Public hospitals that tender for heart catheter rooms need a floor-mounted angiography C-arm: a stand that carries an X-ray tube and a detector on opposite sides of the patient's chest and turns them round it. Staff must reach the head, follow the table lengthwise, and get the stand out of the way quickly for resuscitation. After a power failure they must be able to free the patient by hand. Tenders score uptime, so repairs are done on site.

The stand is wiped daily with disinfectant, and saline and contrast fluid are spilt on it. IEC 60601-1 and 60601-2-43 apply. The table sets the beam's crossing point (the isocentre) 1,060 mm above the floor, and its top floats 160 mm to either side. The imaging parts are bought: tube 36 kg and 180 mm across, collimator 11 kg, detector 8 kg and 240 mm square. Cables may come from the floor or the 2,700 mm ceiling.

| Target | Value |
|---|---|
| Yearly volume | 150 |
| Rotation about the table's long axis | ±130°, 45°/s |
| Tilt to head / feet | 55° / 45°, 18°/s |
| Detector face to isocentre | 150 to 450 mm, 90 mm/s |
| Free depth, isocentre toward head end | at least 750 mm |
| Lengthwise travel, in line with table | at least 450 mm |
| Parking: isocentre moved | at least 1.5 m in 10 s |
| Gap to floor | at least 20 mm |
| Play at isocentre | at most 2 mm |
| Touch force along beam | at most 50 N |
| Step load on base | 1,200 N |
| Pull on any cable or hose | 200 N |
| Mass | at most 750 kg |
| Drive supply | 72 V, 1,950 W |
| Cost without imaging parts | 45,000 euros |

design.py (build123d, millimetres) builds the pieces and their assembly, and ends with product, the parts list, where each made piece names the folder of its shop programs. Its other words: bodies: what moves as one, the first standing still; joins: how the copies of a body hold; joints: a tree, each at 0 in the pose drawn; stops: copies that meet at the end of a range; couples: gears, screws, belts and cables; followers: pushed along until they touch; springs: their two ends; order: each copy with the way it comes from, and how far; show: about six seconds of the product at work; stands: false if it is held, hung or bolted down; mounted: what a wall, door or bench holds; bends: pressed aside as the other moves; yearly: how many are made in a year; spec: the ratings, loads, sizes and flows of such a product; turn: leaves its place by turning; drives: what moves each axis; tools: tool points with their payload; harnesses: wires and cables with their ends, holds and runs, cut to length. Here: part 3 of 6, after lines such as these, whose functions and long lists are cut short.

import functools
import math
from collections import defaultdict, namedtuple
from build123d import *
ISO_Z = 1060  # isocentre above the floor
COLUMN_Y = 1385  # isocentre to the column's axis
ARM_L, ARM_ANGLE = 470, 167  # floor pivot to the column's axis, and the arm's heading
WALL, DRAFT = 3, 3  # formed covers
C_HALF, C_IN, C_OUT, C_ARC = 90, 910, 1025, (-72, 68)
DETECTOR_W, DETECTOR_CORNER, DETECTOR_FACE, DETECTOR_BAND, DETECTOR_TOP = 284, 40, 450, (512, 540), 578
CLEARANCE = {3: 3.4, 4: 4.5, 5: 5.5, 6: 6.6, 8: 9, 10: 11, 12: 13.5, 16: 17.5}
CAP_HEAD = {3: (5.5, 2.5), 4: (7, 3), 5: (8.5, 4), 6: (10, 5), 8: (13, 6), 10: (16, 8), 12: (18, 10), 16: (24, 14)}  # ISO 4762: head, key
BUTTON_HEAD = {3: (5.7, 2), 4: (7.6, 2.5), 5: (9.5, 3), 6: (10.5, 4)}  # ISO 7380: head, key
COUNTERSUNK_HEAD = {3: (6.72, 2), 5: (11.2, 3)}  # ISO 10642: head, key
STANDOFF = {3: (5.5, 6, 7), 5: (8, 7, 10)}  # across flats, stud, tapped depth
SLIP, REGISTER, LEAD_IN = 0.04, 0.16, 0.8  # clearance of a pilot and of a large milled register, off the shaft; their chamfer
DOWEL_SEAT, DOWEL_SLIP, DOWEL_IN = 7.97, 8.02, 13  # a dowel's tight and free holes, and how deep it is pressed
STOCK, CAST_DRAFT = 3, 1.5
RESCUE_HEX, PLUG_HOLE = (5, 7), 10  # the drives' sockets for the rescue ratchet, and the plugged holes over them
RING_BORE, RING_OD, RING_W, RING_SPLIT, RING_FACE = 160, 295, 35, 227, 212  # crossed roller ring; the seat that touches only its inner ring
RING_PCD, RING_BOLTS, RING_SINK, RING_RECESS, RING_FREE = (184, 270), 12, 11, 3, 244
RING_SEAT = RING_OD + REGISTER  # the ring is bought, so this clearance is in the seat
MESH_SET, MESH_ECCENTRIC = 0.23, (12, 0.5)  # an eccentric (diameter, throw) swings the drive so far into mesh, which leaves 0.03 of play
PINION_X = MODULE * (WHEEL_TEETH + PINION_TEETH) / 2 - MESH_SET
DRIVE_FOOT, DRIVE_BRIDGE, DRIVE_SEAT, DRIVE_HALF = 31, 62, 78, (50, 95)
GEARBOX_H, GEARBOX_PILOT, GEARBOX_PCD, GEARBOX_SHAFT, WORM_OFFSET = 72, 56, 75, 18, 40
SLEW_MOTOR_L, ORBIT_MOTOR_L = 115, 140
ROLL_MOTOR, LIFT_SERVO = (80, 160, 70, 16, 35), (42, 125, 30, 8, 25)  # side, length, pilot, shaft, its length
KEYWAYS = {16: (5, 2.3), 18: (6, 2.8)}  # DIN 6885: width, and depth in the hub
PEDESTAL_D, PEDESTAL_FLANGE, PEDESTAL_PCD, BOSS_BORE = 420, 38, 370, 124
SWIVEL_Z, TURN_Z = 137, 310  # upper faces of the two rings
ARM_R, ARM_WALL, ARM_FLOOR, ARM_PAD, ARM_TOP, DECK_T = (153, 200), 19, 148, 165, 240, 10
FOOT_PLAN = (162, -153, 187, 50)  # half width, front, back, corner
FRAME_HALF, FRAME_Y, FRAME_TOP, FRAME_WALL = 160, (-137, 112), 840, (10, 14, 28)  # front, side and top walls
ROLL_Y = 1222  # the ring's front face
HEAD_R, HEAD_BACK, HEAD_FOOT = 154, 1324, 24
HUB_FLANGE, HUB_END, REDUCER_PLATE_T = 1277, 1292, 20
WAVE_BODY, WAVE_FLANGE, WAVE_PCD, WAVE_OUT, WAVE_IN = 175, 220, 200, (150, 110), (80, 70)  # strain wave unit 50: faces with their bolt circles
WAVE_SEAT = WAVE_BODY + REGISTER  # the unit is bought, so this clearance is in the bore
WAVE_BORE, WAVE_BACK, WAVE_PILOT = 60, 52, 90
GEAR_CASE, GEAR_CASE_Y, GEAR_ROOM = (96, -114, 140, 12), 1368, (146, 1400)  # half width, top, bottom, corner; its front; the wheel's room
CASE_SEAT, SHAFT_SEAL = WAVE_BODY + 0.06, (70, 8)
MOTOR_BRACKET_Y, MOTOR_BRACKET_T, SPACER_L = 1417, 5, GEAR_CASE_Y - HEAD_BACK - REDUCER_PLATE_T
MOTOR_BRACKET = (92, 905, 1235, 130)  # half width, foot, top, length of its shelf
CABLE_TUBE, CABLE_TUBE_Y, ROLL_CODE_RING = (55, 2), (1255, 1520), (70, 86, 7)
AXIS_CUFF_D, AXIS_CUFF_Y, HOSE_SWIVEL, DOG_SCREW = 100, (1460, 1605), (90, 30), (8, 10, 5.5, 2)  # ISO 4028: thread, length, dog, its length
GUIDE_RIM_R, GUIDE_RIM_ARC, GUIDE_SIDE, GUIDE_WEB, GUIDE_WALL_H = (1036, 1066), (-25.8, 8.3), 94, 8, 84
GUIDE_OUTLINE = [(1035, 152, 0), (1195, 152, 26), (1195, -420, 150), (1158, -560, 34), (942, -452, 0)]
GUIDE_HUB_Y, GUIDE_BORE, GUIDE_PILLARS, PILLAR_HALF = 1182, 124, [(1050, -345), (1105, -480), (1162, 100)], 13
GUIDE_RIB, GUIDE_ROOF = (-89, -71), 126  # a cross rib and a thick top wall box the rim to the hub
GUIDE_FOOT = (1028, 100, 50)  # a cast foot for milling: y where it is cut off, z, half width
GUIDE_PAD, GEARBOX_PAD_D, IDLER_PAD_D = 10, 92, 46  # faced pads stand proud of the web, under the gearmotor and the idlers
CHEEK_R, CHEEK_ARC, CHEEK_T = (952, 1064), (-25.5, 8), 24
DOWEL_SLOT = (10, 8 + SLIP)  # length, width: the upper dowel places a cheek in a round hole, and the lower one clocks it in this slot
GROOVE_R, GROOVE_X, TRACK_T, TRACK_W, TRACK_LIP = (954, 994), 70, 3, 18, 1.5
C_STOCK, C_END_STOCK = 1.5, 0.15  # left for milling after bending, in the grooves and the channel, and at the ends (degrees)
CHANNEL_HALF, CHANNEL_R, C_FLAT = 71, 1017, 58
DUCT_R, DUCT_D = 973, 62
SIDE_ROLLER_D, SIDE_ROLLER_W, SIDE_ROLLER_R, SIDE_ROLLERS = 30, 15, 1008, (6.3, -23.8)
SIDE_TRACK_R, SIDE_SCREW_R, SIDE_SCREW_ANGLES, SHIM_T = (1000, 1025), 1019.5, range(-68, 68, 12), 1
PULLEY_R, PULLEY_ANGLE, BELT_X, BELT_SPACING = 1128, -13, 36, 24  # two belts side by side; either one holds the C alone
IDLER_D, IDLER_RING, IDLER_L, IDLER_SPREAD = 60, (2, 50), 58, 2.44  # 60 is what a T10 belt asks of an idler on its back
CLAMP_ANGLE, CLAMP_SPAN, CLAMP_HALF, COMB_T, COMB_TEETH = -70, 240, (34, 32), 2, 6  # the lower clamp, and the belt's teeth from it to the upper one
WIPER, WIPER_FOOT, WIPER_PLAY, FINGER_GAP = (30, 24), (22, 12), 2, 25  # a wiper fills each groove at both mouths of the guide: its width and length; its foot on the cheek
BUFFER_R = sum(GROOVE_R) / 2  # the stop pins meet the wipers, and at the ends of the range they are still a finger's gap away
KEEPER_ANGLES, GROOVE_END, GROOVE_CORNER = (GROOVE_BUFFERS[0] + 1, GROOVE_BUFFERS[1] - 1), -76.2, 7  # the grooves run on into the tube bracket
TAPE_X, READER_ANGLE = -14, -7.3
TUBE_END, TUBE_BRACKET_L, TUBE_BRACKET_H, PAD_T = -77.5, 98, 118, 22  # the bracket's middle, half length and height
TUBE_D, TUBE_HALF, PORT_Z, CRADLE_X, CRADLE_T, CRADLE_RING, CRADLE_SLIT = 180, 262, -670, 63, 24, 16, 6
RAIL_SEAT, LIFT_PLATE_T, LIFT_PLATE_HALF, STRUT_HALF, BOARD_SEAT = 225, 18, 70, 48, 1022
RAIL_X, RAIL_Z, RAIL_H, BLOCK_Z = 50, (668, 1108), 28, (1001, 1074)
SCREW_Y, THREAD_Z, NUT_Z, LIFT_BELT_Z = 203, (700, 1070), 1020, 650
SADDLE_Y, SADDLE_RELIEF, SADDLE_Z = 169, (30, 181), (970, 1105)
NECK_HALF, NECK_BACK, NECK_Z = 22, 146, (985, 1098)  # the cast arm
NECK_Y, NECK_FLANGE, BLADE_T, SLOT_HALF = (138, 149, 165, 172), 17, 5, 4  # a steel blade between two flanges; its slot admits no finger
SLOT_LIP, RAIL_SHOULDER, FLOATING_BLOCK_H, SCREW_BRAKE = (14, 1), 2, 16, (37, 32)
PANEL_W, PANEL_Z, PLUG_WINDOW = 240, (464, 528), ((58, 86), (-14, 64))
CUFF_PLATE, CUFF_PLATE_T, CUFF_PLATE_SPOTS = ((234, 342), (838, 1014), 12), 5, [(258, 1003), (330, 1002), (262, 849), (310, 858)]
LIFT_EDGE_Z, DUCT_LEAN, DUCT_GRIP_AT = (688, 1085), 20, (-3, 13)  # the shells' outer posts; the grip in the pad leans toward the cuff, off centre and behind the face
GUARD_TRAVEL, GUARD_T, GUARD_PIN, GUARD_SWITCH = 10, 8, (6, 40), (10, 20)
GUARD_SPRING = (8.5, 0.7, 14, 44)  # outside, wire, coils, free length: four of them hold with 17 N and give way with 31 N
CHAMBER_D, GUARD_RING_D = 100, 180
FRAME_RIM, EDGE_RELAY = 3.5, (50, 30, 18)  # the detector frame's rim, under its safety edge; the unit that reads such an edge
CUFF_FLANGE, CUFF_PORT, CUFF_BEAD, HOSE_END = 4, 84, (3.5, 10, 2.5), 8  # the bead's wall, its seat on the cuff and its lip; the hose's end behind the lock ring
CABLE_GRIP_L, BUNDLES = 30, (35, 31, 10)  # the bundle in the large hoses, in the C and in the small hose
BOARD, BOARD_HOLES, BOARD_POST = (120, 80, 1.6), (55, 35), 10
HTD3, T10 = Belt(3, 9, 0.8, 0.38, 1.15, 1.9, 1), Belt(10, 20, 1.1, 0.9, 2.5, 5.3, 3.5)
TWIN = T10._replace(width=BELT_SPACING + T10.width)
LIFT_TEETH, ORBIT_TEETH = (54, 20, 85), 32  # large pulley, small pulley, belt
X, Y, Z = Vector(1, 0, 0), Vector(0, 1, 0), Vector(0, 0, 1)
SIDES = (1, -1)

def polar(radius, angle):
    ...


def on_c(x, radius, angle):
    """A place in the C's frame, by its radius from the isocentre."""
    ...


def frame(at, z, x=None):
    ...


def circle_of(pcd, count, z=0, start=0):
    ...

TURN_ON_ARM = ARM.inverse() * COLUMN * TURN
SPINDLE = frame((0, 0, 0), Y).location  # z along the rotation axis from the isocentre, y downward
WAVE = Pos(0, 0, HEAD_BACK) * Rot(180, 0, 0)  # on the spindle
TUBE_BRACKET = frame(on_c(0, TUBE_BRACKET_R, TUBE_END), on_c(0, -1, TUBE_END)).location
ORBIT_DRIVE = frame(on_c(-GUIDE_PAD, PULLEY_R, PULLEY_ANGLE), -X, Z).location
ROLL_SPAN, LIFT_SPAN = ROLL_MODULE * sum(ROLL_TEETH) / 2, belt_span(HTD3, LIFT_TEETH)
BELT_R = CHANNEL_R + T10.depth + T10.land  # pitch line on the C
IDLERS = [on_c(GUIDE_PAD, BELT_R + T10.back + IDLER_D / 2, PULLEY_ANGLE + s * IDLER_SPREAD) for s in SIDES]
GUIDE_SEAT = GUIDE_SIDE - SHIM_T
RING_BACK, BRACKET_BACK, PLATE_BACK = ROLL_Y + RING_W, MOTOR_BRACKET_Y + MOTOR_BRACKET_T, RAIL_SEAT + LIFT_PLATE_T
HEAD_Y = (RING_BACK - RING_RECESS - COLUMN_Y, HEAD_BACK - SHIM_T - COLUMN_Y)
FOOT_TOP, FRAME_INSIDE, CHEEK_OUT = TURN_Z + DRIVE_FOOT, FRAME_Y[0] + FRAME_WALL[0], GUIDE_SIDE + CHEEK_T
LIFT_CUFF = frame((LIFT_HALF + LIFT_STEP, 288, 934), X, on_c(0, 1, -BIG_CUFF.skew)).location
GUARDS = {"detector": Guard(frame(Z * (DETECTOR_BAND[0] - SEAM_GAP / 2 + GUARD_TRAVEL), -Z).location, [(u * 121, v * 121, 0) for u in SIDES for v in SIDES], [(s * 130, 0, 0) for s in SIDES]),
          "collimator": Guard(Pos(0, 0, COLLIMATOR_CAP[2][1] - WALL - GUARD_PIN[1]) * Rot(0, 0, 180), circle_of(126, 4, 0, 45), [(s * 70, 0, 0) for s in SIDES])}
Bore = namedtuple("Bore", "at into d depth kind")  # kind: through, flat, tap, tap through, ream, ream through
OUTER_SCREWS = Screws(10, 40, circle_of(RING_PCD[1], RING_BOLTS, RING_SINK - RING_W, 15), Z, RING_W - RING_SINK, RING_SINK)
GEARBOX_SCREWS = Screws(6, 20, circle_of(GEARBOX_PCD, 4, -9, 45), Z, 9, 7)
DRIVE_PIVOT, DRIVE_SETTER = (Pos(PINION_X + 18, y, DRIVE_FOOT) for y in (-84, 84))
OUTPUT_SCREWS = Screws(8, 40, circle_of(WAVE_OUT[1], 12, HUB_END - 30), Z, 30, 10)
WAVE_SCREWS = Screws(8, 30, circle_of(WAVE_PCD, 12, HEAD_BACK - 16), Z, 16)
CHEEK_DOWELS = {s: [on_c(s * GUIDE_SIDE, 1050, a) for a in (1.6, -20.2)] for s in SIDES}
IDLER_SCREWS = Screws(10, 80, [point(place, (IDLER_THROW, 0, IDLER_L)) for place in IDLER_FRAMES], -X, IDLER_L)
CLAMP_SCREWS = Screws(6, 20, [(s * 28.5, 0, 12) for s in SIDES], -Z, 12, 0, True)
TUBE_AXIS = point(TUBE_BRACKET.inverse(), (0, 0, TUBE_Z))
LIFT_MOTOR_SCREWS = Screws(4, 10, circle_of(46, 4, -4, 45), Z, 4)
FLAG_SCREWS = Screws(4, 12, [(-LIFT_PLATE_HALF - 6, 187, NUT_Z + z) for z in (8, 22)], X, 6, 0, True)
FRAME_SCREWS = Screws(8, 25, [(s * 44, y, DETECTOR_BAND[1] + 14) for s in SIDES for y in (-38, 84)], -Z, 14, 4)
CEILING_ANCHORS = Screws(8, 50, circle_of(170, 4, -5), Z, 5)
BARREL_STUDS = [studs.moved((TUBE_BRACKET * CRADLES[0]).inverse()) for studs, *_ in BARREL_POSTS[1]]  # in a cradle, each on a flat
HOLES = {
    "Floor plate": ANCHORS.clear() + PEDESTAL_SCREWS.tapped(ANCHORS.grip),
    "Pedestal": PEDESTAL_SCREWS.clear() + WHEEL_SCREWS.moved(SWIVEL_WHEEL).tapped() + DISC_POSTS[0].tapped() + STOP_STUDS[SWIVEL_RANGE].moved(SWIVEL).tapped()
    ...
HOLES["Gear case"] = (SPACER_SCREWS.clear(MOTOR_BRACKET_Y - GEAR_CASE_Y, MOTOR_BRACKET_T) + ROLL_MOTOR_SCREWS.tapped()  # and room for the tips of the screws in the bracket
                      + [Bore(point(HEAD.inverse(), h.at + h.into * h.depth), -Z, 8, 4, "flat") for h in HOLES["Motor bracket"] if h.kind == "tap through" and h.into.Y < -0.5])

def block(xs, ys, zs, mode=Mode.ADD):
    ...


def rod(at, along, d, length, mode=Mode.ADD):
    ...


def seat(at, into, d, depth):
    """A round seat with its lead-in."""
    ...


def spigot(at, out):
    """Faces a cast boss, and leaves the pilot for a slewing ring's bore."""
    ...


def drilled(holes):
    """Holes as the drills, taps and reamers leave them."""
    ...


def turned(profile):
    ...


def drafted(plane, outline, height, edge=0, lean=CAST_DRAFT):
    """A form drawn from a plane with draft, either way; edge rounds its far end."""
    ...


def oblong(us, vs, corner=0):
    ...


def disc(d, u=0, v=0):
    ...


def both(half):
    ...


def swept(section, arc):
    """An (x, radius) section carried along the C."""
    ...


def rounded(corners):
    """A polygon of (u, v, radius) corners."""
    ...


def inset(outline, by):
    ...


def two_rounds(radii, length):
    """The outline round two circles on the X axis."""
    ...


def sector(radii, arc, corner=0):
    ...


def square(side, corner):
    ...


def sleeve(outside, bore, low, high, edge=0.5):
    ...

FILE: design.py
ARM_LOW = SWIVEL_Z - RING_RECESS
DRIVE_PADS = [((PINION_X - 8, PINION_X + 54), (s * 36, s * 99)) for s in SIDES]
CABLE_SLOT = (TURN_ON_ARM * Rot(0, 0, -90), (45, 125), 11, 235)  # through the column's boss: frame, reach, half width, floor


@functools.cache
def floor_arm_casting():
    plan, top, boss = two_rounds(ARM_R, ARM_L), ARM_TOP + STOCK, TURN_Z - RING_W + 4 + STOCK
    parting = Plane.XY.offset(ARM_LOW)
    with BuildPart(mode=Mode.PRIVATE) as casting:
        add(drafted(parting, plan, top - ARM_LOW))
        add(drafted(Plane.XY.offset(top), inset(plan, ARM_WALL), ARM_PAD - top, 5), mode=Mode.SUBTRACT)
        well = rounded([(215, -140, 20), (400, -160, 20), (400, 160, 20), (215, 140, 20)])  # for the board
        add(drafted(Plane.XY.offset(ARM_PAD), well, ARM_FLOOR - ARM_PAD, 5), mode=Mode.SUBTRACT)
        add(drafted(parting, disc(RING_FACE + 7, ARM_L), boss - ARM_LOW))
        for xs, ys in DRIVE_PADS:
            add(drafted(Plane.XY.offset(ARM_PAD), oblong(xs, ys, 8), SWIVEL_Z + DRIVE_FOOT + STOCK - ARM_PAD))
        add(drafted(Plane.XY.offset(boss), disc(BOSS_BORE + 12, ARM_L), ARM_LOW - boss), mode=Mode.SUBTRACT)
        add(drafted(Plane.XY.offset(ARM_PAD), disc(RING_FREE + 2), ARM_LOW - ARM_PAD), mode=Mode.SUBTRACT)
    return casting.part


def make_floor_arm():
    place, reach, half, floor = CABLE_SLOT
    with BuildPart() as arm:
        add(floor_arm_casting())
        split(bisect_by=Plane.YZ.offset(2 - ARM_R[0]))  # the gate is dressed
        with BuildSketch(Plane.XY.offset(ARM_TOP)):  # the deck's seat
            Rectangle(4 * ARM_L, 2 * ARM_L)
            with Locations((ARM_L, 0)):
                Circle(RING_OD / 2, mode=Mode.SUBTRACT)
        extrude(amount=2 * STOCK, mode=Mode.SUBTRACT)
        for xs, ys in DRIVE_PADS:
            block(xs, ys, (SWIVEL_Z + DRIVE_FOOT, ARM_TOP), Mode.SUBTRACT)
        spigot((ARM_L, 0, TURN_Z - RING_W), Z)
        extrude(place * Pos(0, 0, floor - TURN_Z) * oblong(reach, both(half)), amount=100, dir=Z, mode=Mode.SUBTRACT)
        seat((0, 0, ARM_LOW), Z, RING_SEAT, RING_RECESS)
        drilled(HOLES["Floor arm"])
    return arm.part


def make_arm_deck():
    """Closes the arm's trough into a box, against the twist of the overhung C."""
    with BuildPart() as deck:
        with BuildSketch(Plane.XY.offset(ARM_TOP)):
            add(inset(two_rounds(ARM_R, ARM_L), 2))
            add(oblong((-70, 325), both(108), 40), mode=Mode.SUBTRACT)
            add(disc(RING_FACE + 8, ARM_L), mode=Mode.SUBTRACT)
        extrude(amount=DECK_T)
        drilled(HOLES["Arm deck"])
    return deck.part


def setter_slot():
    return DRIVE_SETTER * oblong(both(MESH_ECCENTRIC[0] / 2), both(MESH_ECCENTRIC[0] / 2 + 1.5), 5.5).face()


def make_drive_bracket():
    """It swings on a dowel until the teeth run without shake, and is then screwed down."""
    with BuildPart() as bracket:
        extrude(Plane.XY.offset(DRIVE_FOOT) * oblong((PINION_X - DRIVE_HALF[0], PINION_X + DRIVE_HALF[0]), both(DRIVE_HALF[1]), 6), amount=DRIVE_SEAT - DRIVE_FOOT)
        block((0, PINION_X - 12), both(100), (0, DRIVE_BRIDGE), Mode.SUBTRACT)  # over the wheel
        block((0, 2 * PINION_X), both(36), (0, DRIVE_BRIDGE), Mode.SUBTRACT)  # round the pinion
        seat((PINION_X, 0, DRIVE_SEAT), -Z, GEARBOX_PILOT, DRIVE_SEAT - DRIVE_BRIDGE)
        extrude(setter_slot(), amount=DRIVE_SEAT, dir=Z, mode=Mode.SUBTRACT)
        drilled(HOLES["Drive bracket"])
    return bracket.part


# ================================================================ column
def make_column_foot():
    half, front, back, corner = FOOT_PLAN
    with BuildPart() as foot:
        extrude(Plane.XY.offset(TURN_Z - RING_RECESS) * oblong(both(half), (front, back), corner), amount=DRIVE_FOOT + RING_RECESS)
        rod((0, 0, TURN_Z), Z, RING_FREE, DRIVE_FOOT, Mode.SUBTRACT)
        seat((0, 0, TURN_Z - RING_RECESS), Z, RING_SEAT, RING_RECESS)
        drilled(HOLES["Column foot"])
    return foot.part


@functools.cache
def column_casting():
    """A channel, open to the back and below, with a top wall and two bolting ledges."""
    (front, back), (_, side, top) = FRAME_Y, FRAME_WALL
    half = [(122, FOOT_TOP - 40, 12), (122, FOOT_TOP + 38, 12), (FRAME_HALF - side, FOOT_TOP + 62, 16), (FRAME_HALF - side, FRAME_TOP - top, 18)]
    with BuildPart(mode=Mode.PRIVATE) as casting:
        add(drafted(Plane.XZ.offset(-front), oblong(both(FRAME_HALF), (FOOT_TOP - 6, FRAME_TOP + 6), 6), front - back, lean=1.05))
        add(drafted(Plane.XZ.offset(-back), rounded(half + [(-x, z, r) for x, z, r in half[::-1]]), back - FRAME_INSIDE, 5, 1.05), mode=Mode.SUBTRACT)
    return casting.part


def make_column():
    with BuildPart() as column:
        add(column_casting())
        block(both(300), both(300), (FOOT_TOP, FRAME_TOP), Mode.INTERSECT)
        drilled(HOLES["Column"])
    return column.part


@functools.cache
def column_head_casting():
    """A ring for bearing and reducer, on a foot with two gussets."""
    front, back, low, end = HEAD_Y[0] - STOCK, HEAD_Y[1] + STOCK, FRAME_TOP - 6, FRAME_Y[1] - 12
    parting = Plane.XZ.offset(-front)
    with BuildPart(mode=Mode.PRIVATE) as casting:
        for s in SIDES:
            add(drafted(parting, oblong((s * 134, s * (HEAD_R - 1)), (low + 4, ISO_Z - 20)), front - end, lean=1.05))
        split(bisect_by=Plane((0, end, FRAME_TOP + HEAD_FOOT), X, (0, -1, -0.9)))
        add(drafted(parting, oblong(both(HEAD_R), (low, FRAME_TOP + HEAD_FOOT + 4), 6), front - end, lean=1.05))
        add(drafted(parting, oblong(both(140), (low + 8, ISO_Z - 30)), -22))
        add(drafted(parting, disc(2 * HEAD_R, 0, ISO_Z), front - back))
        add(drafted(Plane.XZ.offset(-back), disc(RING_FREE - 2 * STOCK, 0, ISO_Z), back - front), mode=Mode.SUBTRACT)
    return casting.part


def make_column_head():
    with BuildPart() as head:
        add(column_head_casting())
        block(both(300), (HEAD_Y[0], 300), (FRAME_TOP, 2 * ISO_Z), Mode.INTERSECT)
        rod((0, HEAD_Y[1], ISO_Z), Y, 2 * HEAD_R + 8, 110, Mode.SUBTRACT)  # the reducer plate's seat
        seat((0, HEAD_Y[1], ISO_Z), -Y, RING_FREE, 80)
        seat((0, HEAD_Y[0], ISO_Z), Y, RING_SEAT, RING_RECESS)
        drilled(HOLES["Column head"])
    return head.part


def make_reducer_plate():
    """It has no register in the head: the hub's pilot centres the reducer, and the plate's screws are tightened last."""
    with BuildPart() as plate:
        rod((0, 0, HEAD_BACK), Z, 2 * HEAD_R - 6, REDUCER_PLATE_T)
        seat((0, 0, HEAD_BACK), Z, WAVE_SEAT, REDUCER_PLATE_T)
        drilled(HOLES["Reducer plate"])
    return plate.part


def make_reducer_shim():
    """Chosen in steps of 0.05 to fill the gap under the plate, so that the reducer's bearing isn't strained against the ring."""
    with BuildPart() as shim:
        with BuildSketch(Plane.XY.offset(HEAD_BACK - SHIM_T)):
            Circle(HEAD_R - 3)
            Circle(RING_FREE / 2 + 2, mode=Mode.SUBTRACT)
        extrude(amount=SHIM_T)
        drilled(HOLES["Reducer shim"])
    return shim.part


def gear_case_outline():
    half, top, bottom, corner = GEAR_CASE
    return oblong(both(half), (top, bottom), corner)


def make_gear_case():
    """Sits on the reducer's body, holds the motor at its centre distance, and keeps the grease round the spur gears."""
    with BuildPart() as case:
        extrude(Plane.XY.offset(GEAR_CASE_Y) * gear_case_outline(), amount=MOTOR_BRACKET_Y - GEAR_CASE_Y)
        seat((0, 0, GEAR_CASE_Y), Z, CASE_SEAT, HEAD_BACK + WAVE_BACK + 1 - GEAR_CASE_Y)
        rod((0, 0, GEAR_CASE_Y), Z, GEAR_ROOM[0], GEAR_ROOM[1] - GEAR_CASE_Y, Mode.SUBTRACT)
        rod((0, 0, GEAR_CASE_Y), Z, WAVE_BORE, MOTOR_BRACKET_Y - GEAR_CASE_Y, Mode.SUBTRACT)
        seat((0, 0, MOTOR_BRACKET_Y), -Z, *SHAFT_SEAL)
        seat((0, ROLL_SPAN, MOTOR_BRACKET_Y), -Z, ROLL_MOTOR[2] + SLIP, MOTOR_BRACKET_Y - HEAD_BACK - WAVE_BACK)
        drilled(HOLES["Gear case"])
    return case.part


def make_motor_bracket():
    """Lies round the rotation motor and carries the sensors; its shelf carries the column's cap."""
    (half, low, top, shelf), t, y = MOTOR_BRACKET, MOTOR_BRACKET_T, MOTOR_BRACKET_Y - COLUMN_Y
    with BuildPart() as bracket:
        extrude(Plane.YZ * rounded([(y, low, 0), (y + t, low, 0), (y + t, top - t, 6), (y + shelf, top - t, 0), (y + shelf, top, 0), (y, top, 6 + t)]), amount=half, both=True)
        rod((0, y, ISO_Z), Y, CABLE_TUBE[0] + 6, t, Mode.SUBTRACT)
        extrude(Plane.XZ.offset(-y) * Pos(0, ISO_Z - ROLL_SPAN) * square(ROLL_MOTOR[0] + 4, 4), amount=t, dir=Y, mode=Mode.SUBTRACT)
        drilled(HOLES["Motor bracket"])
    return bracket.part


# ================================================================ guide
GUIDE_GAPS = {1: (PULLEY_ANGLE - 4.5, PULLEY_ANGLE + 4.5), -1: (READER_ANGLE - 2, READER_ANGLE + 2)}  # in the rim: for the belt on the right, for the sensors on the left
GUIDE_PADS = [(ORBIT_DRIVE.position, GEARBOX_PAD_D), *((at - X * IDLER_L, IDLER_PAD_D) for at in IDLER_SCREWS.seats)]


@functools.cache
def guide_body_casting():
    """A web in the plane of the C, with a rim for the cheeks, a wall round its back, and the hub."""
    with BuildSketch(mode=Mode.PRIVATE) as plan:
        add(rounded([*GUIDE_OUTLINE, (900, -150, 0)]))
        Circle(GUIDE_RIM_R[0] + 12, mode=Mode.SUBTRACT)
    with BuildSketch(mode=Mode.PRIVATE) as room:
        add(inset(rounded([*GUIDE_OUTLINE, (900, -150, 0)]), 12))
        Circle(GUIDE_RIM_R[1] - 6, mode=Mode.SUBTRACT)
        for zs in (GUIDE_RIB, (GUIDE_ROOF, 200)):
            add(oblong((900, ROLL_Y), zs), mode=Mode.SUBTRACT)
        fillet(room.vertices().filter_by(lambda v: math.hypot(v.X, v.Y) < GUIDE_RIM_R[1] and abs(v.Y) > 1 or round(v.Y) in (*GUIDE_RIB, GUIDE_ROOF)), 10)
    rim = sector(GUIDE_RIM_R, GUIDE_RIM_ARC, 6)
    with BuildPart(mode=Mode.PRIVATE) as casting:
        for s in SIDES:
            add(drafted(Plane.YZ, plan.sketch, s * GUIDE_WALL_H))
            for bay in room.faces():
                add(drafted(Plane.YZ.offset(s * GUIDE_WALL_H), bay, s * (GUIDE_WEB - GUIDE_WALL_H), 4), mode=Mode.SUBTRACT)
            add(drafted(Plane.YZ, rim, s * (GUIDE_SIDE + STOCK), lean=1.05))
            add(drafted(Plane.YZ.offset(s * (GUIDE_SIDE + STOCK)), sector((1000, 1080), GUIDE_GAPS[s], 8), s * (GUIDE_WEB - GUIDE_SIDE - STOCK)), mode=Mode.SUBTRACT)
            for y, z in GUIDE_PILLARS:  # the last one leans on the wall
                add(drafted(Plane.YZ, oblong((y - PILLAR_HALF, y + PILLAR_HALF + 16 * (z > 0)), (z - PILLAR_HALF, z + PILLAR_HALF), 12), s * RING_FACE / 2))
            add(drafted(Plane.YZ, oblong((rim.bounding_box().min.X, GUIDE_FOOT[0] + 12), (GUIDE_FOOT[1] - 9, GUIDE_FOOT[1] + 9)), s * GUIDE_FOOT[2], lean=1.05))
            add(drafted(Plane.YZ, sector((C_OUT + 2, 1050), GUIDE_GAPS[-1], 4), s * GUIDE_WEB))  # the sensors' tongue
            add(drafted(Plane.YZ.offset(s * GUIDE_WEB), oblong((1074, 1174), both(GUIDE_BORE / 2 + 2), 12), -s * GUIDE_WEB), mode=Mode.SUBTRACT)
            add(drafted(Plane.YZ, oblong((GUIDE_HUB_Y - 2, ROLL_Y + 8.5), both(RING_FACE)), s * RING_FACE) & Solid.make_cylinder(RING_FACE / 2, 2 * ROLL_Y, Plane(SPINDLE)))
        for at, d in GUIDE_PADS:
            s = math.copysign(1, at.X)
            add(drafted(Plane.YZ, disc(d, at.Y, at.Z), s * (GUIDE_PAD + STOCK)))
            add(drafted(Plane.YZ, disc(d, at.Y, at.Z), -s * (GUIDE_WEB - 1)))
    return casting.part


def make_guide_body():
    with BuildPart() as guide:
        add(guide_body_casting())
        for s in SIDES:
            rod(X * s * GUIDE_SEAT, X * s, 2 * GUIDE_RIM_R[1] + 4, 20, Mode.SUBTRACT)  # the cheeks' seats
        for at, d in GUIDE_PADS:
            rod(at, X * at.X, d + 2, STOCK + 1, Mode.SUBTRACT)
        block(both(GUIDE_SIDE), (900, GUIDE_FOOT[0]), (GUIDE_FOOT[1] - 10, GUIDE_FOOT[1] + 10), Mode.SUBTRACT)
        spigot((0, ROLL_Y, 0), Y)
        rod((0, 1000, 0), Y, GUIDE_BORE, 240, Mode.SUBTRACT)  # for the cables, and the key at the hub's screws
        seat(ORBIT_DRIVE.position, X, GEARBOX_PILOT, GUIDE_PAD + GUIDE_WEB)
        drilled(HOLES["Guide body"])
    return guide.part


def roller_window(angle):
    return oblong(both(SIDE_ROLLER_W / 2 + 0.1), both(SIDE_ROLLER_D / 2 + 6), 5.5).moved(Rot(0, 0, angle) * Pos(SIDE_ROLLER_R, 0))


def dowel_slot():
    """It points at the upper dowel, so the distance between the two needn't match the guide's."""
    upper, lower = (Vector(at.Y, at.Z) for at in CHEEK_DOWELS[1])
    with BuildSketch(Plane(lower, upper - lower, Z), mode=Mode.PRIVATE) as slot:
        SlotOverall(*DOWEL_SLOT)
    return slot.sketch


def make_cheek(s, name):
    with BuildPart() as cheek:
        with BuildSketch(Plane.YZ.offset(s * GUIDE_SIDE)):
            add(sector(CHEEK_R, CHEEK_ARC, 10))
            for a in SIDE_ROLLERS:
                add(roller_window(a), mode=Mode.SUBTRACT)
            add(dowel_slot(), mode=Mode.SUBTRACT)
        extrude(amount=s * CHEEK_T)
        drilled(HOLES[name])
    return cheek.part


def make_right_cheek():
    return make_cheek(1, "Right cheek")


def make_left_cheek():
    return make_cheek(-1, "Left cheek")


def wiper_outline():
    return oblong((GROOVE_X + WIPER_PLAY - GUIDE_SIDE, WIPER_FOOT[0]), both(WIPER[0] / 2), 2)


def make_groove_wiper():
    """Its foot lies on a cheek's end; its tongue fills the C's groove out to the cover's face, and pushes a finger ahead of it."""
    with BuildPart() as wiper:
        extrude(wiper_outline(), amount=WIPER[1])
        block((-WIPER_PLAY, WIPER_FOOT[0]), both(WIPER[0]), (WIPER_FOOT[1], WIPER[1]), Mode.SUBTRACT)
        drilled(HOLES["Groove wiper"])
    return wiper.part


def make_cheek_shim():
    """Chosen in steps of 0.1 to suit the C's width: it sets the side rollers' play."""
    with BuildPart() as shim:
        extrude(Plane.YZ * sector((GUIDE_RIM_R[0], CHEEK_R[1]), CHEEK_ARC, 3), amount=SHIM_T, dir=X)
        drilled(HOLES["Cheek shim"])
    return shim.part


# ================================================================ the C
@functools.cache
def c_section():
    """(x, radius), as extruded: a rounded inner side, a rough groove in each flank, the belts' channel, and a cable duct between two hollows."""
    low, high, floor = GROOVE_R[0] + TRACK_LIP + C_STOCK, GROOVE_R[1] - TRACK_LIP - C_STOCK, GROOVE_X + C_STOCK
    outer = [(C_FLAT + 12, C_IN, 22), (C_HALF, 940, 40), (C_HALF, low, 0), (floor, low, 0), (floor, high, 0), (C_HALF, high, 0), (C_HALF, C_OUT, 2), (CHANNEL_HALF, C_OUT, 0), (CHANNEL_HALF, CHANNEL_R + C_STOCK, 0)]
    duct = [(34, C_IN + 8, 4), (38, CHANNEL_R - 8, 4)]
    with BuildSketch(mode=Mode.PRIVATE) as section:
        add(rounded(outer + [(-x, r, c) for x, r, c in outer[::-1]]))
        add(rounded(duct + [(-x, r, c) for x, r, c in duct[::-1]]), mode=Mode.SUBTRACT)
        for s in SIDES:
            add(oblong((s * 42, s * (GROOVE_X - 8)), (946, 978), 4), mode=Mode.SUBTRACT)
    return section.sketch


def make_c_profile():
    """Grooves, track seats, the channel's floor and the ends are milled after bending; a lip at each groove's mouth keeps the track in."""
    past = (C_ARC[0] - 1, C_ARC[1] + 1)
    with BuildPart() as c:
        add(swept(c_section(), C_ARC))
        add(swept(oblong(both(CHANNEL_HALF), (CHANNEL_R, C_OUT + 1)), past), mode=Mode.SUBTRACT)
        for s in SIDES:
            add(swept(oblong((s * GROOVE_X, s * (C_HALF + 1)), (GROOVE_R[0] + TRACK_LIP, GROOVE_R[1] - TRACK_LIP)), past), mode=Mode.SUBTRACT)
            add(swept(oblong((s * GROOVE_X, s * (C_HALF - TRACK_LIP)), GROOVE_R), past), mode=Mode.SUBTRACT)
            add(swept(oblong((s * (C_HALF - TRACK_T), s * (C_HALF + 1)), (SIDE_TRACK_R[0] - 0.5, C_OUT + 1)), past), mode=Mode.SUBTRACT)
        drilled(HOLES["C profile"])
    return c.part


TRACK_R = {"Inner track": GROOVE_R[0], "Outer track": GROOVE_R[1] - TRACK_T}
TRACK_ARC, SIDE_TRACK_ARC = (GROOVE_END + 0.6, C_ARC[1]), (C_ARC[0] + 0.2, C_ARC[1] - 0.2)


def make_track(name):
    with BuildPart() as track:
        add(swept(oblong(both(TRACK_W / 2), (TRACK_R[name], TRACK_R[name] + TRACK_T)), TRACK_ARC))
        for a in KEEPER_ANGLES:
            rod(on_c(0, TRACK_R[name] - 1, a), on_c(0, 1, a), CLEARANCE[5], TRACK_T + 2, Mode.SUBTRACT)
    return track.part


def make_inner_track():
    return make_track("Inner track")


def make_outer_track():
    return make_track("Outer track")


def make_side_track():
    with BuildPart() as track:
        extrude(Plane.YZ * sector(SIDE_TRACK_R, SIDE_TRACK_ARC), amount=TRACK_T / 2, both=True)
        drilled(HOLES["Side track"])
    return track.part


def make_belt_comb():
    """The belts' last teeth lie in its slots."""
    with BuildPart() as comb:
        with BuildSketch():
            add(oblong(*map(both, CLAMP_HALF), 4))
            with GridLocations(BELT_SPACING, T10.pitch, 2, COMB_TEETH):
                RectangleRounded(T10.width + 0.6, T10.root, 0.3, mode=Mode.SUBTRACT)
        extrude(amount=COMB_T)
        drilled(HOLES["Belt comb"])
    return comb.part


def make_belt_clamp():
    with BuildPart() as clamp:
        extrude(Plane.XY.offset(COMB_T) * oblong(*map(both, CLAMP_HALF), 4), amount=CLAMP_SCREWS.grip - COMB_T)
        block(both(TWIN.width / 2 + 0.5), both(CLAMP_HALF[1]), (0, T10.depth + T10.land + T10.back - 0.3), Mode.SUBTRACT)  # keeps the belts down in the comb
        drilled(HOLES["Belt clamp"])
    return clamp.part


TUBE_PAD = Plane(TUBE_BRACKET.inverse() * frame(on_c(0, C_OUT, C_ARC[0]), on_c(0, 1, C_ARC[0] + 90)).location)  # the face on the C's end


@functools.cache
def tube_bracket_casting():
    """A trough that carries the C's outline on to the tube."""
    top, end = TUBE_BRACKET_H + STOCK, TUBE_BRACKET_L
    room = [(62, -end - 30, 10), (62, 60, 10), (33, 60, 6), (33, end + 30, 10)]
    with BuildPart(mode=Mode.PRIVATE) as casting:
        add(drafted(Plane.XY, oblong(both(C_HALF), (-end, end + 20), 6), top, lean=1.05))
        split(bisect_by=TUBE_PAD.offset(STOCK), keep=Keep.BOTTOM)
        add(drafted(Plane.XY.offset(top), rounded(room + [(-x, y, r) for x, y, r in room[::-1]]), 10 - top, 4, 1.05), mode=Mode.SUBTRACT)
    return casting.part


def bracket_groove(x, inset=0):
    cutter = inset or GROOVE_CORNER
    way = sector((GROOVE_R[0] + cutter, GROOVE_R[1] - cutter), (GROOVE_END + math.degrees(cutter / BUFFER_R), C_ARC[0] + 1)).face()
    return TUBE_BRACKET.inverse() * (Plane.YZ.offset(x) * (way if inset else Face(way.outer_wire().offset_2d(cutter))))


def make_tube_bracket():
    with BuildPart() as bracket:
        add(tube_bracket_casting())
        split(bisect_by=TUBE_PAD, keep=Keep.BOTTOM)
        split(bisect_by=Plane.XY.offset(TUBE_BRACKET_H), keep=Keep.BOTTOM)
        for s in SIDES:
            extrude(bracket_groove(s * GROOVE_X), amount=C_HALF - GROOVE_X, dir=X * s, mode=Mode.SUBTRACT)
        drilled(HOLES["Tube bracket"])
    return bracket.part


@functools.cache
def cradle_outline():
    y, z, foot, ear = TUBE_AXIS.Y, TUBE_AXIS.Z, TUBE_BRACKET_H, TUBE_AXIS.Y + TUBE_D / 2 + 40
    with BuildSketch(mode=Mode.PRIVATE) as side:
        add(rounded([(-TUBE_BRACKET_L, foot, 0), (66, foot, 0), (66, foot + 25, 4), (-8, foot + 25, 12), (ear, z - 20, 0), (ear, z + 24, 4), (y, z + 24, 0), (y, z - TUBE_D / 2 - 8, 0)]))
        add(disc(TUBE_D + 2 * CRADLE_RING, y, z))
        fillet(side.vertices().filter_by(lambda v: abs(math.dist((v.X, v.Y), (y, z)) - TUBE_D / 2 - CRADLE_RING) < 0.01 or math.dist((v.X, v.Y), (ear, z - 20)) < 0.01), 5.5)
    return side.sketch


def make_tube_cradle():
    """A slit ring round the tube's housing, on a foot."""
    with BuildPart() as cradle:
        with BuildSketch(Plane.YZ):
            add(cradle_outline())
            add(disc(TUBE_D, TUBE_AXIS.Y, TUBE_AXIS.Z), mode=Mode.SUBTRACT)
            add(oblong((TUBE_AXIS.Y, 0), (TUBE_AXIS.Z - CRADLE_SLIT / 2, TUBE_AXIS.Z + CRADLE_SLIT / 2)), mode=Mode.SUBTRACT)
        extrude(amount=CRADLE_T / 2, both=True)
        for at, into in (studs.each()[0] for studs in BARREL_STUDS):
            rod(at, -into, 2 * CRADLE_T, 1, Mode.SUBTRACT)
        drilled(HOLES["Tube cradle"])
    return cradle.part


# ================================================================ detector lift
LIFT_PAD = frame(on_c(0, C_OUT, C_ARC[1]), on_c(0, -1, C_ARC[1] + 90))  # the face on the C's end
DUCT_GRIP = frame(on_c(DUCT_GRIP_AT[0], DUCT_R, C_ARC[1]) - LIFT_PAD.z_dir * DUCT_GRIP_AT[1], LIFT_PAD.z_dir - X * math.tan(math.radians(DUCT_LEAN)), on_c(0, 1, C_ARC[1])).location  # its middle

@functools.cache
def lift_bracket_casting():
    """The rails' plate, joined to a pad on the C by two struts; the cables turn between them."""
    pad = lambda r, t: tuple(on_c(0, r, C_ARC[1]) - LIFT_PAD.z_dir * t)[1:]
    struts = rounded([(RAIL_SEAT + 4, 815, 0), (*pad(C_IN + 2, 6), 0), (*pad(C_OUT - 8, 6), 0), (368, 1018, 16), (RAIL_SEAT + 4, 1016, 0)])
    opening = rounded([(PLATE_BACK + 3, 872, 12), (*pad(940, PAD_T + 8), 12), (*pad(C_OUT - 18, PAD_T + 8), 12), (PLATE_BACK + 3, 985, 12)])
    with BuildPart(mode=Mode.PRIVATE) as casting:
        for s in SIDES:
            add(drafted(Plane.YZ, struts, s * STRUT_HALF))
            add(drafted(Plane.YZ.offset(s * STRUT_HALF), opening, -s * STRUT_HALF), mode=Mode.SUBTRACT)
            add(drafted(Plane.YZ, oblong((RAIL_SEAT - 5, PLATE_BACK + 2), (RAIL_Z[0] - 4, RAIL_Z[1] + 2), 3), s * LIFT_PLATE_HALF, lean=1.05))
            add(drafted(Plane.YZ, rounded([(*pad(r, t), 3) for r, t in ((C_IN, -4), (C_OUT - 6, -4), (C_OUT - 6, PAD_T + 4), (C_IN, PAD_T + 4))]), s * (LIFT_PLATE_HALF - 4), lean=1.05))
    return casting.part


def duct_bore():
    """The cables' way through the pad is cored."""
    return DUCT_GRIP * Cylinder(DUCT_D / 2, 2 * CABLE_GRIP_L, mode=Mode.PRIVATE)


def make_lift_bracket():
    with BuildPart() as bracket:
        add(lift_bracket_casting())
        block(both(100), (RAIL_SEAT - RAIL_SHOULDER, 500), (RAIL_Z[0], 1200), Mode.INTERSECT)
        block((-100, RAIL_X + 7.5), (0, RAIL_SEAT), (RAIL_Z[0], 1200), Mode.SUBTRACT)  # the right rail lies against the shoulder
        extrude(LIFT_PAD * oblong(both(100), both(130)), amount=10, mode=Mode.SUBTRACT)
        add(duct_bore(), mode=Mode.SUBTRACT)
        block(both(100), (PLATE_BACK, PLATE_BACK + 5), (BOARD_SEAT, 1200), Mode.SUBTRACT)
        drilled(HOLES["Lift bracket"])
    return bracket.part


def cuff_plate_outlines():
    return oblong(*CUFF_PLATE), disc(CUFF_PORT, LIFT_CUFF.position.Y, LIFT_CUFF.position.Z)


def make_cuff_plate():
    """Stands on the lift bracket behind the shell, and takes the hose loop's pull from the cuff."""
    outline, port = cuff_plate_outlines()
    with BuildPart() as plate:
        with BuildSketch(Plane.YZ.offset(LIFT_CUFF.position.X - WALL)):
            add(outline)
            add(port, mode=Mode.SUBTRACT)
        extrude(amount=-CUFF_PLATE_T)
        drilled(HOLES["Cuff plate"])
    return plate.part


def make_saddle():
    with BuildPart() as saddle:
        extrude(Plane.XZ.offset(-SADDLE_Y) * oblong(both(LIFT_PLATE_HALF), SADDLE_Z, 5), amount=RAIL_SEAT - RAIL_H - SADDLE_Y, dir=Y)
        block(both(SADDLE_RELIEF[0]), (SADDLE_RELIEF[1], RAIL_SEAT), SADDLE_Z, Mode.SUBTRACT)
        block(both(NECK_FLANGE), (SADDLE_Y, NECK_Y[3]), SADDLE_Z, Mode.SUBTRACT)  # locates the neck
        drilled(HOLES["Saddle"])
    return saddle.part


def make_nut_block():
    with BuildPart() as nut_block:
        extrude(Plane.XY.offset(NUT_Z) * oblong(both(29), (SADDLE_RELIEF[1], RAIL_SEAT - 2), 2), amount=40)
        seat((0, SCREW_Y, NUT_Z), Z, 28, 40)
        drilled(HOLES["Nut block"])
    return nut_block.part


def make_fixed_bearing_block():
    """Two bearings, set against each other across a shoulder."""
    top = THREAD_Z[0]
    with BuildPart() as housing:
        extrude(Plane.XY.offset(top - 22) * oblong(both(29), (SCREW_Y - 20, RAIL_SEAT), 2), amount=22)
        rod((0, SCREW_Y, top), -Z, 24, 22, Mode.SUBTRACT)
        seat((0, SCREW_Y, top), -Z, 28, 8)
        seat((0, SCREW_Y, top - 22), Z, 28, 8)
        drilled(HOLES["Fixed bearing block"])
    return housing.part


def make_floating_bearing_block():
    low = THREAD_Z[1]
    with BuildPart() as housing:
        extrude(Plane.XY.offset(low) * oblong(both(29), (SCREW_Y - 20, RAIL_SEAT), 2), amount=FLOATING_BLOCK_H)
        rod((0, SCREW_Y, low), Z, 22, FLOATING_BLOCK_H, Mode.SUBTRACT)
        seat((0, SCREW_Y, low), Z, 25.98, 8)
        drilled(HOLES["Floating bearing block"])
    return housing.part


def make_lift_buffer():
    with BuildPart() as pad:
        extrude(oblong(both(5), both(8), 2), amount=10)
    return pad.part


def make_lift_motor_plate():
    with BuildPart() as plate:
        with BuildSketch(Plane.XY.offset(RAIL_Z[0] - 4)):
            add(oblong(both(46), (RAIL_SEAT, SCREW_Y + LIFT_SPAN + 26), 5))
            with Locations((0, SCREW_Y + LIFT_SPAN)):  # slots, to tighten the belt
                SlotCenterToCenter(3, 30.4, rotation=90, mode=Mode.SUBTRACT)
                with Locations(*[at[:2] for at in LIFT_MOTOR_SCREWS.seats]):
                    SlotCenterToCenter(2, CLEARANCE[4], rotation=90, mode=Mode.SUBTRACT)
        extrude(amount=4)
        drilled(HOLES["Lift motor plate"])
    return plate.part


def make_switch_flag():
    with BuildPart() as flag:
        extrude(Plane.YZ.offset(-LIFT_PLATE_HALF) * oblong((179, RAIL_SEAT - 4), (NUT_Z, NUT_Z + 30), 3), amount=-FLAG_SCREWS.grip)
        drilled(HOLES["Switch flag"])
    return flag.part


@functools.cache
def detector_arm_casting():
    """A swan neck with sunk flanks, on a foot."""
    foot = DETECTOR_BAND[1]
    neck = rounded([(-50, foot, 0), (104, foot, 0), (104, 590, 30), (NECK_BACK, 650, 40), (NECK_BACK, NECK_Z[1], 3), (104, NECK_Z[1], 6), (104, 860, 200), (-50, 650, 60)])
    flank = rounded([(-22, 632, 12), (118, 660, 12), (124, 850, 8)])
    with BuildPart(mode=Mode.PRIVATE) as casting:
        for s in SIDES:
            add(drafted(Plane.YZ, neck, s * NECK_HALF))
            add(drafted(Plane.YZ.offset(s * NECK_HALF), flank, s * (6 - NECK_HALF), 4), mode=Mode.SUBTRACT)
            add(drafted(Plane.YZ, oblong((-54, 106), (foot - STOCK, foot + FRAME_SCREWS.grip + 0.7), 3), s * 56, lean=1.05))
    return casting.part


def neck_groove():
    return Plane.XZ.offset(-NECK_Y[0]) * oblong(both(NECK_FLANGE), (NECK_Z[0] - 12, NECK_Z[1] + 12), 11).face()


def make_detector_arm():
    with BuildPart() as arm:
        add(detector_arm_casting())
        block(both(100), (-100, SADDLE_Y), (DETECTOR_BAND[1], 1200), Mode.INTERSECT)
        extrude(neck_groove(), amount=NECK_BACK - NECK_Y[0], dir=Y, mode=Mode.SUBTRACT)
        drilled(HOLES["Detector arm"])
    return arm.part


def make_detector_neck():
    with BuildPart() as neck:
        block(both(NECK_FLANGE - SLIP), (NECK_Y[0], NECK_Y[3]), NECK_Z)
        for s in SIDES:
            block((s * BLADE_T / 2, s * NECK_FLANGE), NECK_Y[1:3], NECK_Z, Mode.SUBTRACT)
        drilled(HOLES["Detector neck"])
    return neck.part


def detector_outline(by):
    return square(DETECTOR_W + 2 * by, DETECTOR_CORNER + by)


def panel_room():
    return square(PANEL_W + 6, 25)


def make_detector_frame():
    """Its rim carries the safety edge, and the housing gives way into it; the panel hangs in its pocket."""
    low, top = DETECTOR_BAND
    with BuildPart() as carrier:
        extrude(Plane.XY.offset(low - 2) * detector_outline(FRAME_RIM), amount=top - low + 2)
        extrude(Plane.XY.offset(GUARDS["detector"].place.position.Z) * detector_outline(1.5), amount=-50, mode=Mode.SUBTRACT)
        extrude(Plane.XY.offset(PANEL_Z[1]) * panel_room(), amount=-50, mode=Mode.SUBTRACT)
        extrude(Plane.XY.offset(top) * oblong(*PLUG_WINDOW, 11), amount=-20, mode=Mode.SUBTRACT)  # for the panel's plugs
        drilled(HOLES["Detector frame"])
    return carrier.part


def make_guard_ring(name, outline, opening):
    with BuildPart() as ring:
        with BuildSketch(Plane(GUARDS[name].place).offset(GUARD_PIN[1])):
            add(outline)
            add(opening, mode=Mode.SUBTRACT)
        extrude(amount=-GUARD_T)
        drilled(HOLES[f"{name.capitalize()} guard ring"])
    return ring.part


def make_detector_guard_ring():
    return make_guard_ring("detector", detector_outline(-4.7), panel_room())


def make_collimator_guard_ring():
    return make_guard_ring("collimator", disc(GUARD_RING_D), disc(CHAMBER_D + 6))


def make_guard_spring():
    outside, wire, *_ = GUARD_SPRING
    with BuildPart() as spring:
        with BuildSketch():
            Circle(outside / 2)
            Circle(outside / 2 - wire, mode=Mode.SUBTRACT)
        extrude(amount=GUARD_PIN[1] - GUARD_T)
    return spring.part


def make_ceiling_plate():
    with BuildPart() as plate:
        with BuildSketch():
            Circle(110)
            Circle(30, mode=Mode.SUBTRACT)
        extrude(amount=-CEILING_ANCHORS.grip)
        drilled(HOLES["Ceiling plate"])
    return plate.part


def make_axis_board():
    with BuildPart() as board:
        with BuildSketch():
            Rectangle(*BOARD[:2])
            with GridLocations(2 * BOARD_HOLES[0], 2 * BOARD_HOLES[1], 2, 2):
                Circle(1.6, mode=Mode.SUBTRACT)
        extrude(amount=BOARD[2])
    return board.part


# ================================================================ bought pieces
def make_screw(m, length, button=False):
    (head, key), high = (BUTTON_HEAD[m], 0.55 * m) if button else (CAP_HEAD[m], m)
    with BuildPart() as screw:
        crown = [(head / 2, 0.15 * high), (0.42 * head, 0.55 * high), (0.38 * m + 0.3, high)] if button else [(head / 2, high, 0.08 * m)]
        add(turned([(0, -length), (m / 2, -length, 0.1 * m), (m / 2, 0), (head / 2, 0), *crown, (0, high)]))
        with BuildSketch(Plane.XY.offset(high)):
            RegularPolygon(key / 2, 6, major_radius=False)
        extrude(amount=-0.55 * high, mode=Mode.SUBTRACT)
    return screw.part


def make_set_screw(m, length):
    with BuildPart() as screw:
        add(turned([(0, -length), (m / 2, -length, 0.15 * m), (m / 2, 0), (0, 0)]))
        with BuildSketch():
            RegularPolygon(m / 4, 6, major_radius=False)
        extrude(amount=-0.4 * m, mode=Mode.SUBTRACT)
    return screw.part


def hex_socket(at, into, flats, depth):
    with BuildSketch(frame(at, into), mode=Mode.PRIVATE) as hexagon:
        RegularPolygon(flats / 2, 6, major_radius=False, rotation=30)
    extrude(hexagon.sketch, amount=depth, dir=into, mode=Mode.SUBTRACT)


def make_dog_screw():
    m, length, dog, reach = DOG_SCREW
    with BuildPart() as screw:
        add(turned([(0, -length), (dog / 2, -length, 0.3), (dog / 2, reach - length), (m / 2, reach - length, 0.6), (m / 2, 0), (0, 0)]))
        hex_socket((0, 0, 0), -Z, m / 2, 0.4 * m)
    return screw.part


def make_washer(outside, bore, thickness):
    return make_round(sleeve(outside, bore, 0, thickness, 0.1))


def make_countersunk_screw(m, length):
    head, key = COUNTERSUNK_HEAD[m]
    with BuildPart() as screw:
        add(turned([(0, -length), (m / 2, -length, 0.1 * m), (m / 2, (m - head) / 2), (head / 2, 0), (0, 0)]))
        with BuildSketch():
            RegularPolygon(key / 2, 6, major_radius=False)
        extrude(amount=-0.37 * m, mode=Mode.SUBTRACT)
    return screw.part


def make_shoulder_screw():
    d, length = GUARD_PIN
    with BuildPart() as screw:
        add(turned([(0, -9.5), (2.5, -9.5, 0.5), (2.5, 0), (d / 2, 0), (d / 2, length), (5, length), (5, length + 4.5, 0.4), (0, length + 4.5)]))
        with BuildSketch(Plane.XY.offset(length + 4.5)):
            RegularPolygon(1.5, 6, major_radius=False)
        extrude(amount=-2.5, mode=Mode.SUBTRACT)
    return screw.part


def make_mesh_eccentric():
    (d, throw), high = MESH_ECCENTRIC, DRIVE_SEAT - DRIVE_FOOT
    with BuildPart() as pin:
        add(turned([(0, -DOWEL_IN), (3.99, -DOWEL_IN, 0.6), (3.99, 0), (0, 0)]))
        rod((0, throw, 0), Z, d - 2 * SLIP, high)
        with BuildSketch(Plane.XY.offset(high)):
            RegularPolygon(2.5, 6, major_radius=False)
        extrude(amount=-5, mode=Mode.SUBTRACT)
    return pin.part


def make_earth_stud():
    with BuildPart() as post:
        with BuildSketch():
            RegularPolygon(5, 6, major_radius=False)
        extrude(amount=4)
        rod((0, 0, -8), Z, 5, 20)
    return post.part


def make_nut(m, flats, high):
    with BuildPart() as nut:
        with BuildSketch():
            RegularPolygon(flats / 2, 6, major_radius=False)
            Circle(m / 2, mode=Mode.SUBTRACT)
        extrude(amount=high)
    return nut.part


def make_standoff(m, length):
    flats, stud, depth = STANDOFF[m]
    with BuildPart() as post:
        with BuildSketch():
            RegularPolygon(flats / 2, 6, major_radius=False)
        extrude(amount=length)
        rod((0, 0, 0), -Z, m, stud)
        rod((0, 0, length), -Z, m, depth, Mode.SUBTRACT)
    return post.part


def make_round(profile, holes=()):
    with BuildPart() as piece:
        add(turned(profile))
        drilled(holes)
    return piece.part


def make_dowel(d, length):
    return make_round([(0, 0), (d / 2, 0, 0.6), (d / 2, length, 0.6), (0, length)])


def make_key(width, length):
    """DIN 6885 A: it lies along Z, its height along X."""
    with BuildPart() as key:
        with BuildSketch(Plane.YZ):
            SlotOverall(length, width, rotation=90)
        extrude(amount=width)
    return key.part


def make_ring_outer():
    return make_round(sleeve(RING_OD, RING_SPLIT + 0.1, -RING_W, 0), OUTER_SCREWS.clear())


def make_ring_inner():
    lip = [(RING_FACE / 2 + 2, -RING_W), (RING_FACE / 2 + 2, 1 - RING_W), (RING_SPLIT / 2, 1 - RING_W), (RING_SPLIT / 2, -1), (RING_FACE / 2 + 2, -1), (RING_FACE / 2 + 2, 0)]  # the sunk lip seals
    return make_round([(RING_BORE / 2, -RING_W, 1), *lip, (RING_BORE / 2, 0, 1)], [Bore(Vector(at), -Z, CLEARANCE[10], RING_W, "through") for at in circle_of(RING_PCD[0], RING_BOLTS, 0, 15)])


def servo(plane, side, length, corner):
    """A servomotor behind its flange: stator, brake and encoder cap."""
    body = Face(Wire.make_polygon([(u * (side / 2 - a), v * (side / 2 - b), 0) for u, v in ((1, 1), (-1, 1), (-1, -1), (1, -1)) for a, b in ((0, corner), (corner, 0))[::u * v]]))
    extrude(plane * square(side, 3), amount=10)
    rod(plane.origin, plane.z_dir, side - 4, length)
    for start, end in ((10, 0.56 * length), (0.56 * length + 1, 0.8 * length), (0.8 * length + 1, length - 2)):
        extrude(plane.offset(start) * body, amount=end - start, dir=plane.z_dir)


def gland_of(motor):
    """Where the lead leaves a gearmotor, toward -y."""
    return Vector(-50 - motor, WORM_OFFSET - 38, GEARBOX_H / 2)


def make_gearmotor(motor):
    """The worm box stands on z = 0, its output points down, and the motor lies toward -x."""
    worm = Vector(0, WORM_OFFSET, GEARBOX_H / 2)
    with BuildPart() as case:
        extrude(rounded([(-50, -50, 32), (50, -50, 32), (50, 72, 6), (-50, 72, 6)]), amount=GEARBOX_H)
        for k in range(5):  # cooling ribs
            block((-44, 44), (30 + 8 * k, 34 + 8 * k), (GEARBOX_H - 4, GEARBOX_H), Mode.SUBTRACT)
        rod((0, 0, GEARBOX_H), -Z, 52, 2, Mode.SUBTRACT)
        rod((0, 0, 0), -Z, GEARBOX_PILOT - SLIP, 3)
        extrude(frame(worm - X * 50, -X) * square(62, 4), amount=12)
        servo(frame(worm - X * 62, -X), 60, motor, 9)
        rod(gland_of(motor), Y, 14, 9)
        rod((0, 0, -3), Z, 25.1, 63, Mode.SUBTRACT)
        rod((0, 0, 20), Z, 66, 24.2, Mode.SUBTRACT)
        if motor == ORBIT_MOTOR_L:
            hex_socket(worm - X * (62 + motor), X, *RESCUE_HEX)  # the motor shaft's end
        else:
            hex_socket((0, 0, GEARBOX_H - 2), -Z, *RESCUE_HEX)  # the clutch's release
        drilled(GEARBOX_SCREWS.tapped())
    return case.part


def key_on(reach):
    return Pos(GEARBOX_SHAFT / 2 - 3.5, 0, 18 - reach)


def make_gearmotor_shaft(shoulder, reach):
    """The output shaft with its worm wheel."""
    r = (GEARBOX_SHAFT - 0.02) / 2
    with BuildPart() as shaft:
        add(turned([(0, -reach), (r, -reach, LEAD_IN), (r, -shoulder), (12.5, -shoulder), (12.5, 20.1), (32, 20.1), (32, 44.1), (12.5, 44.1), (12.5, 59), (0, 59)]))
        add(make_key(6, 32).moved(key_on(reach)), mode=Mode.SUBTRACT)
    return shaft.part


MOTOR_KEY = Pos(ROLL_MOTOR[3] / 2 - 3, 0, -20.5)


def rotor_end(sizes):
    """The rotation motor's shaft comes through to its back."""
    return sizes[1] * (1 if sizes == ROLL_MOTOR else 0.8) - 1


def make_servo(sizes, holes):
    """Its flange lies on z = 0, its shaft points down, and its lead leaves toward -x."""
    side, length, pilot, shaft, _ = sizes
    with BuildPart() as motor:
        servo(Plane.XY, side, length, 0.3 * side)
        rod((0, 0, 0), -Z, pilot, 2.5)
        rod((2 - side / 2, 0, length - 14), -X, 12, 8)
        rod((0, 0, -3), Z, shaft + 0.1, rotor_end(sizes) + 4, Mode.SUBTRACT)
        rod((0, 0, 15), Z, side / 2 + 1, 0.4 * length + 0.2, Mode.SUBTRACT)
        drilled(holes)
    return motor.part


def make_rotor(sizes):
    side, length, _, shaft, reach = sizes
    with BuildPart() as rotor:
        add(turned([(0, -reach), (shaft / 2 - 0.01, -reach, 0.5), (shaft / 2 - 0.01, 15.1), (side / 4, 15.1), (side / 4, 0.4 * length + 15.1), (shaft / 2, 0.4 * length + 15.1), (shaft / 2, rotor_end(sizes)), (0, rotor_end(sizes))]))
        if sizes == ROLL_MOTOR:
            add(make_key(5, 25).moved(MOTOR_KEY), mode=Mode.SUBTRACT)
            hex_socket(Z * rotor_end(sizes), -Z, *RESCUE_HEX)
        else:
            block((shaft / 2 - 1, shaft), both(shaft), (-reach, -4), Mode.SUBTRACT)  # flat for the set screw
    return rotor.part


def make_wave_housing():
    bore, r = WAVE_BORE / 2 + 5.4, WAVE_BODY / 2
    return make_round([(bore, -WAVE_BACK), (r - 0.02, -WAVE_BACK, LEAD_IN), (r - 0.02, 0), (WAVE_FLANGE / 2, 0), (WAVE_FLANGE / 2, 16), (r, 16), (r, 31, LEAD_IN), (WAVE_OUT[0] / 2 + 0.4, 31), (WAVE_OUT[0] / 2 + 0.4, 2), (bore, 2)],
                      WAVE_SCREWS.moved(WAVE.inverse()).clear())


WAVE_OUTPUT_HOLES = OUTPUT_SCREWS.moved(WAVE.inverse()).tapped()
WAVE_INPUT_HOLES = [Bore(Vector(at), Z, 4, 7, "flat") for at in circle_of(WAVE_IN[1], 6, -WAVE_BACK - 8)]


def make_wave_output():
    return make_round(sleeve(WAVE_OUT[0], WAVE_BORE + 10.8, 2.3, 32), [*WAVE_OUTPUT_HOLES, Bore(Z * 32, -Z, WAVE_PILOT, 4, "flat")])


def make_wave_input():
    bore, flange = WAVE_BORE / 2, WAVE_IN[0] / 2 - 0.02
    return make_round([(bore, -WAVE_BACK - 8), (flange, -WAVE_BACK - 8, 0.5), (flange, -WAVE_BACK - 0.4), (bore + 5, -WAVE_BACK - 0.4), (bore + 5, 33, 0.5), (bore, 33)], WAVE_INPUT_HOLES)


def pitch_r(belt, teeth):
    return belt.pitch * teeth / (2 * math.pi)


def make_pulley(belt, teeth, bore, hub, keyed=False):
    """A flanged toothed pulley about z = 0, a groove on its X axis; hub: diameter, length and set screw."""
    r, half = pitch_r(belt, teeth) - belt.land, belt.width / 2 + 1
    with BuildPart() as pulley:
        with BuildSketch():
            Circle(r)
            with PolarLocations(r, teeth):
                Polygon((0.5, belt.root / 2 + 0.3), (-belt.depth - 0.1, belt.tip / 2 + 0.15), (-belt.depth - 0.1, -belt.tip / 2 - 0.15), (0.5, -belt.root / 2 - 0.3), align=None, mode=Mode.SUBTRACT)
        extrude(amount=half, both=True)
        for s in SIDES:
            rod((0, 0, s * half), Z * s, 2 * r + 5, 1.5)
        if belt == TWIN:
            rod((0, 0, -0.75), Z, 2 * r + 5, 1.5)
        rod((0, 0, half + 1.5), Z, *hub[:2])
        rod((0, 0, half + 1.5 + hub[1] / 2), X, hub[2], hub[0], Mode.SUBTRACT)
        rod((0, 0, -50), Z, bore, 100, Mode.SUBTRACT)
        if keyed:
            block((0, bore / 2 + KEYWAYS[bore][1]), both(KEYWAYS[bore][0] / 2), both(50), Mode.SUBTRACT)
    return pulley.part


def belt_line(wheels, closed=True):
    """The arcs and spans of a pitch line round (u, v, radius) wheels, as (length, place, wheel or None); a negative radius lies on the belt's back."""
    pairs = list(zip(wheels, wheels[1:] + wheels[:1] if closed else wheels[1:]))
    normals = [math.degrees(math.atan2(b[1] - a[1], b[0] - a[0]) - math.acos(max(-1, min(1, (a[2] - b[2]) / math.dist(a[:2], b[:2]))))) for a, b in pairs]
    rim = lambda wheel, angle, h: Vector(wheel[:2]) + Vector(polar(wheel[2] + h, angle))
    stretches = []
    for k, (a, b) in enumerate(pairs):
        span = (rim(b, normals[k], 0) - rim(a, normals[k], 0)).length
        if span > 0.1:
            stretches.append((span, lambda t, h, a=a, b=b, n=normals[k]: rim(a, n, h) * (1 - t) + rim(b, n, h) * t, None))
        if closed or k + 1 < len(pairs):
            turn = (normals[(k + 1) % len(pairs)] - normals[k]) % math.copysign(360, b[2])
            stretches.append((math.radians(turn) * b[2], lambda t, h, b=b, n=normals[k], turn=turn: rim(b, n + turn * t, h), b))
    return stretches


def along(line, s, h=0):
    for length, place, _ in line:
        if s <= length:
            break
        s -= length
    return place(s / length, h)


def groove_angle(belt, line, wheel):
    """How a pulley is turned so that its grooves take the belt's teeth."""
    start = sum(stretch[0] for stretch in line[:[w for *_, w in line].index(wheel)])
    tooth = along(line, (math.ceil(start / belt.pitch) + 0.5) * belt.pitch)
    return math.degrees(math.atan2(tooth.Y - wheel[1], tooth.X - wheel[0]))


def make_belt(belt, line, closed=True):
    total = sum(stretch[0] for stretch in line)
    tooth = [(-belt.root / 2, 0.2), (-belt.root / 2, 0), (-belt.tip / 2, -belt.depth), (belt.tip / 2, -belt.depth), (belt.root / 2, 0), (belt.root / 2, 0.2)]
    side = lambda h: [Edge.make_three_point_arc(*(place(t, h) for t in (0, 0.5, 1))) if wheel else Edge.make_line(place(0, h), place(1, h)) for _, place, wheel in line]
    ends = [Edge.make_line(line[k][1](-k, belt.back), line[k][1](-k, -belt.land)) for k in (0, -1)]
    band = Face(Wire(side(belt.back)), [Wire(side(-belt.land))]) if closed else Face(Wire(side(belt.back) + side(-belt.land) + ends))
    teeth = [Face(Wire.make_polygon([along(line, (k + 0.5) * belt.pitch + u, h - belt.land) for u, h in tooth])) for k in range(int(total / belt.pitch + 0.1))]
    with BuildPart() as loop:
        add([Solid.extrude(f.moved(Pos(0, 0, -belt.width / 2)), Z * belt.width) for f in (band, *teeth)])
    return loop.part


LIFT_WHEELS = [(0, 0, pitch_r(HTD3, LIFT_TEETH[0])), (0, LIFT_SPAN, pitch_r(HTD3, LIFT_TEETH[1]))]
ORBIT_WHEELS = [(0, 0, BELT_R), (IDLERS[1].Y, IDLERS[1].Z, -IDLER_D / 2 - T10.back), (*polar(PULLEY_R, PULLEY_ANGLE), pitch_r(T10, ORBIT_TEETH)), (IDLERS[0].Y, IDLERS[0].Z, -IDLER_D / 2 - T10.back), (0, 0, BELT_R)]
LIFT_LINE, ORBIT_LINE = belt_line(LIFT_WHEELS), belt_line(ORBIT_WHEELS, False)
# From comb's end to comb's end and round the loop the way is 2804 as drawn; the idlers' eccentrics set it between 2785, to clamp the belts, and 2812.
ORBIT_WAY = (CLAMP_SPAN + COMB_TEETH) * T10.pitch - math.radians(2 * IDLER_SPREAD) * BELT_R + sum(stretch[0] for stretch in ORBIT_LINE)
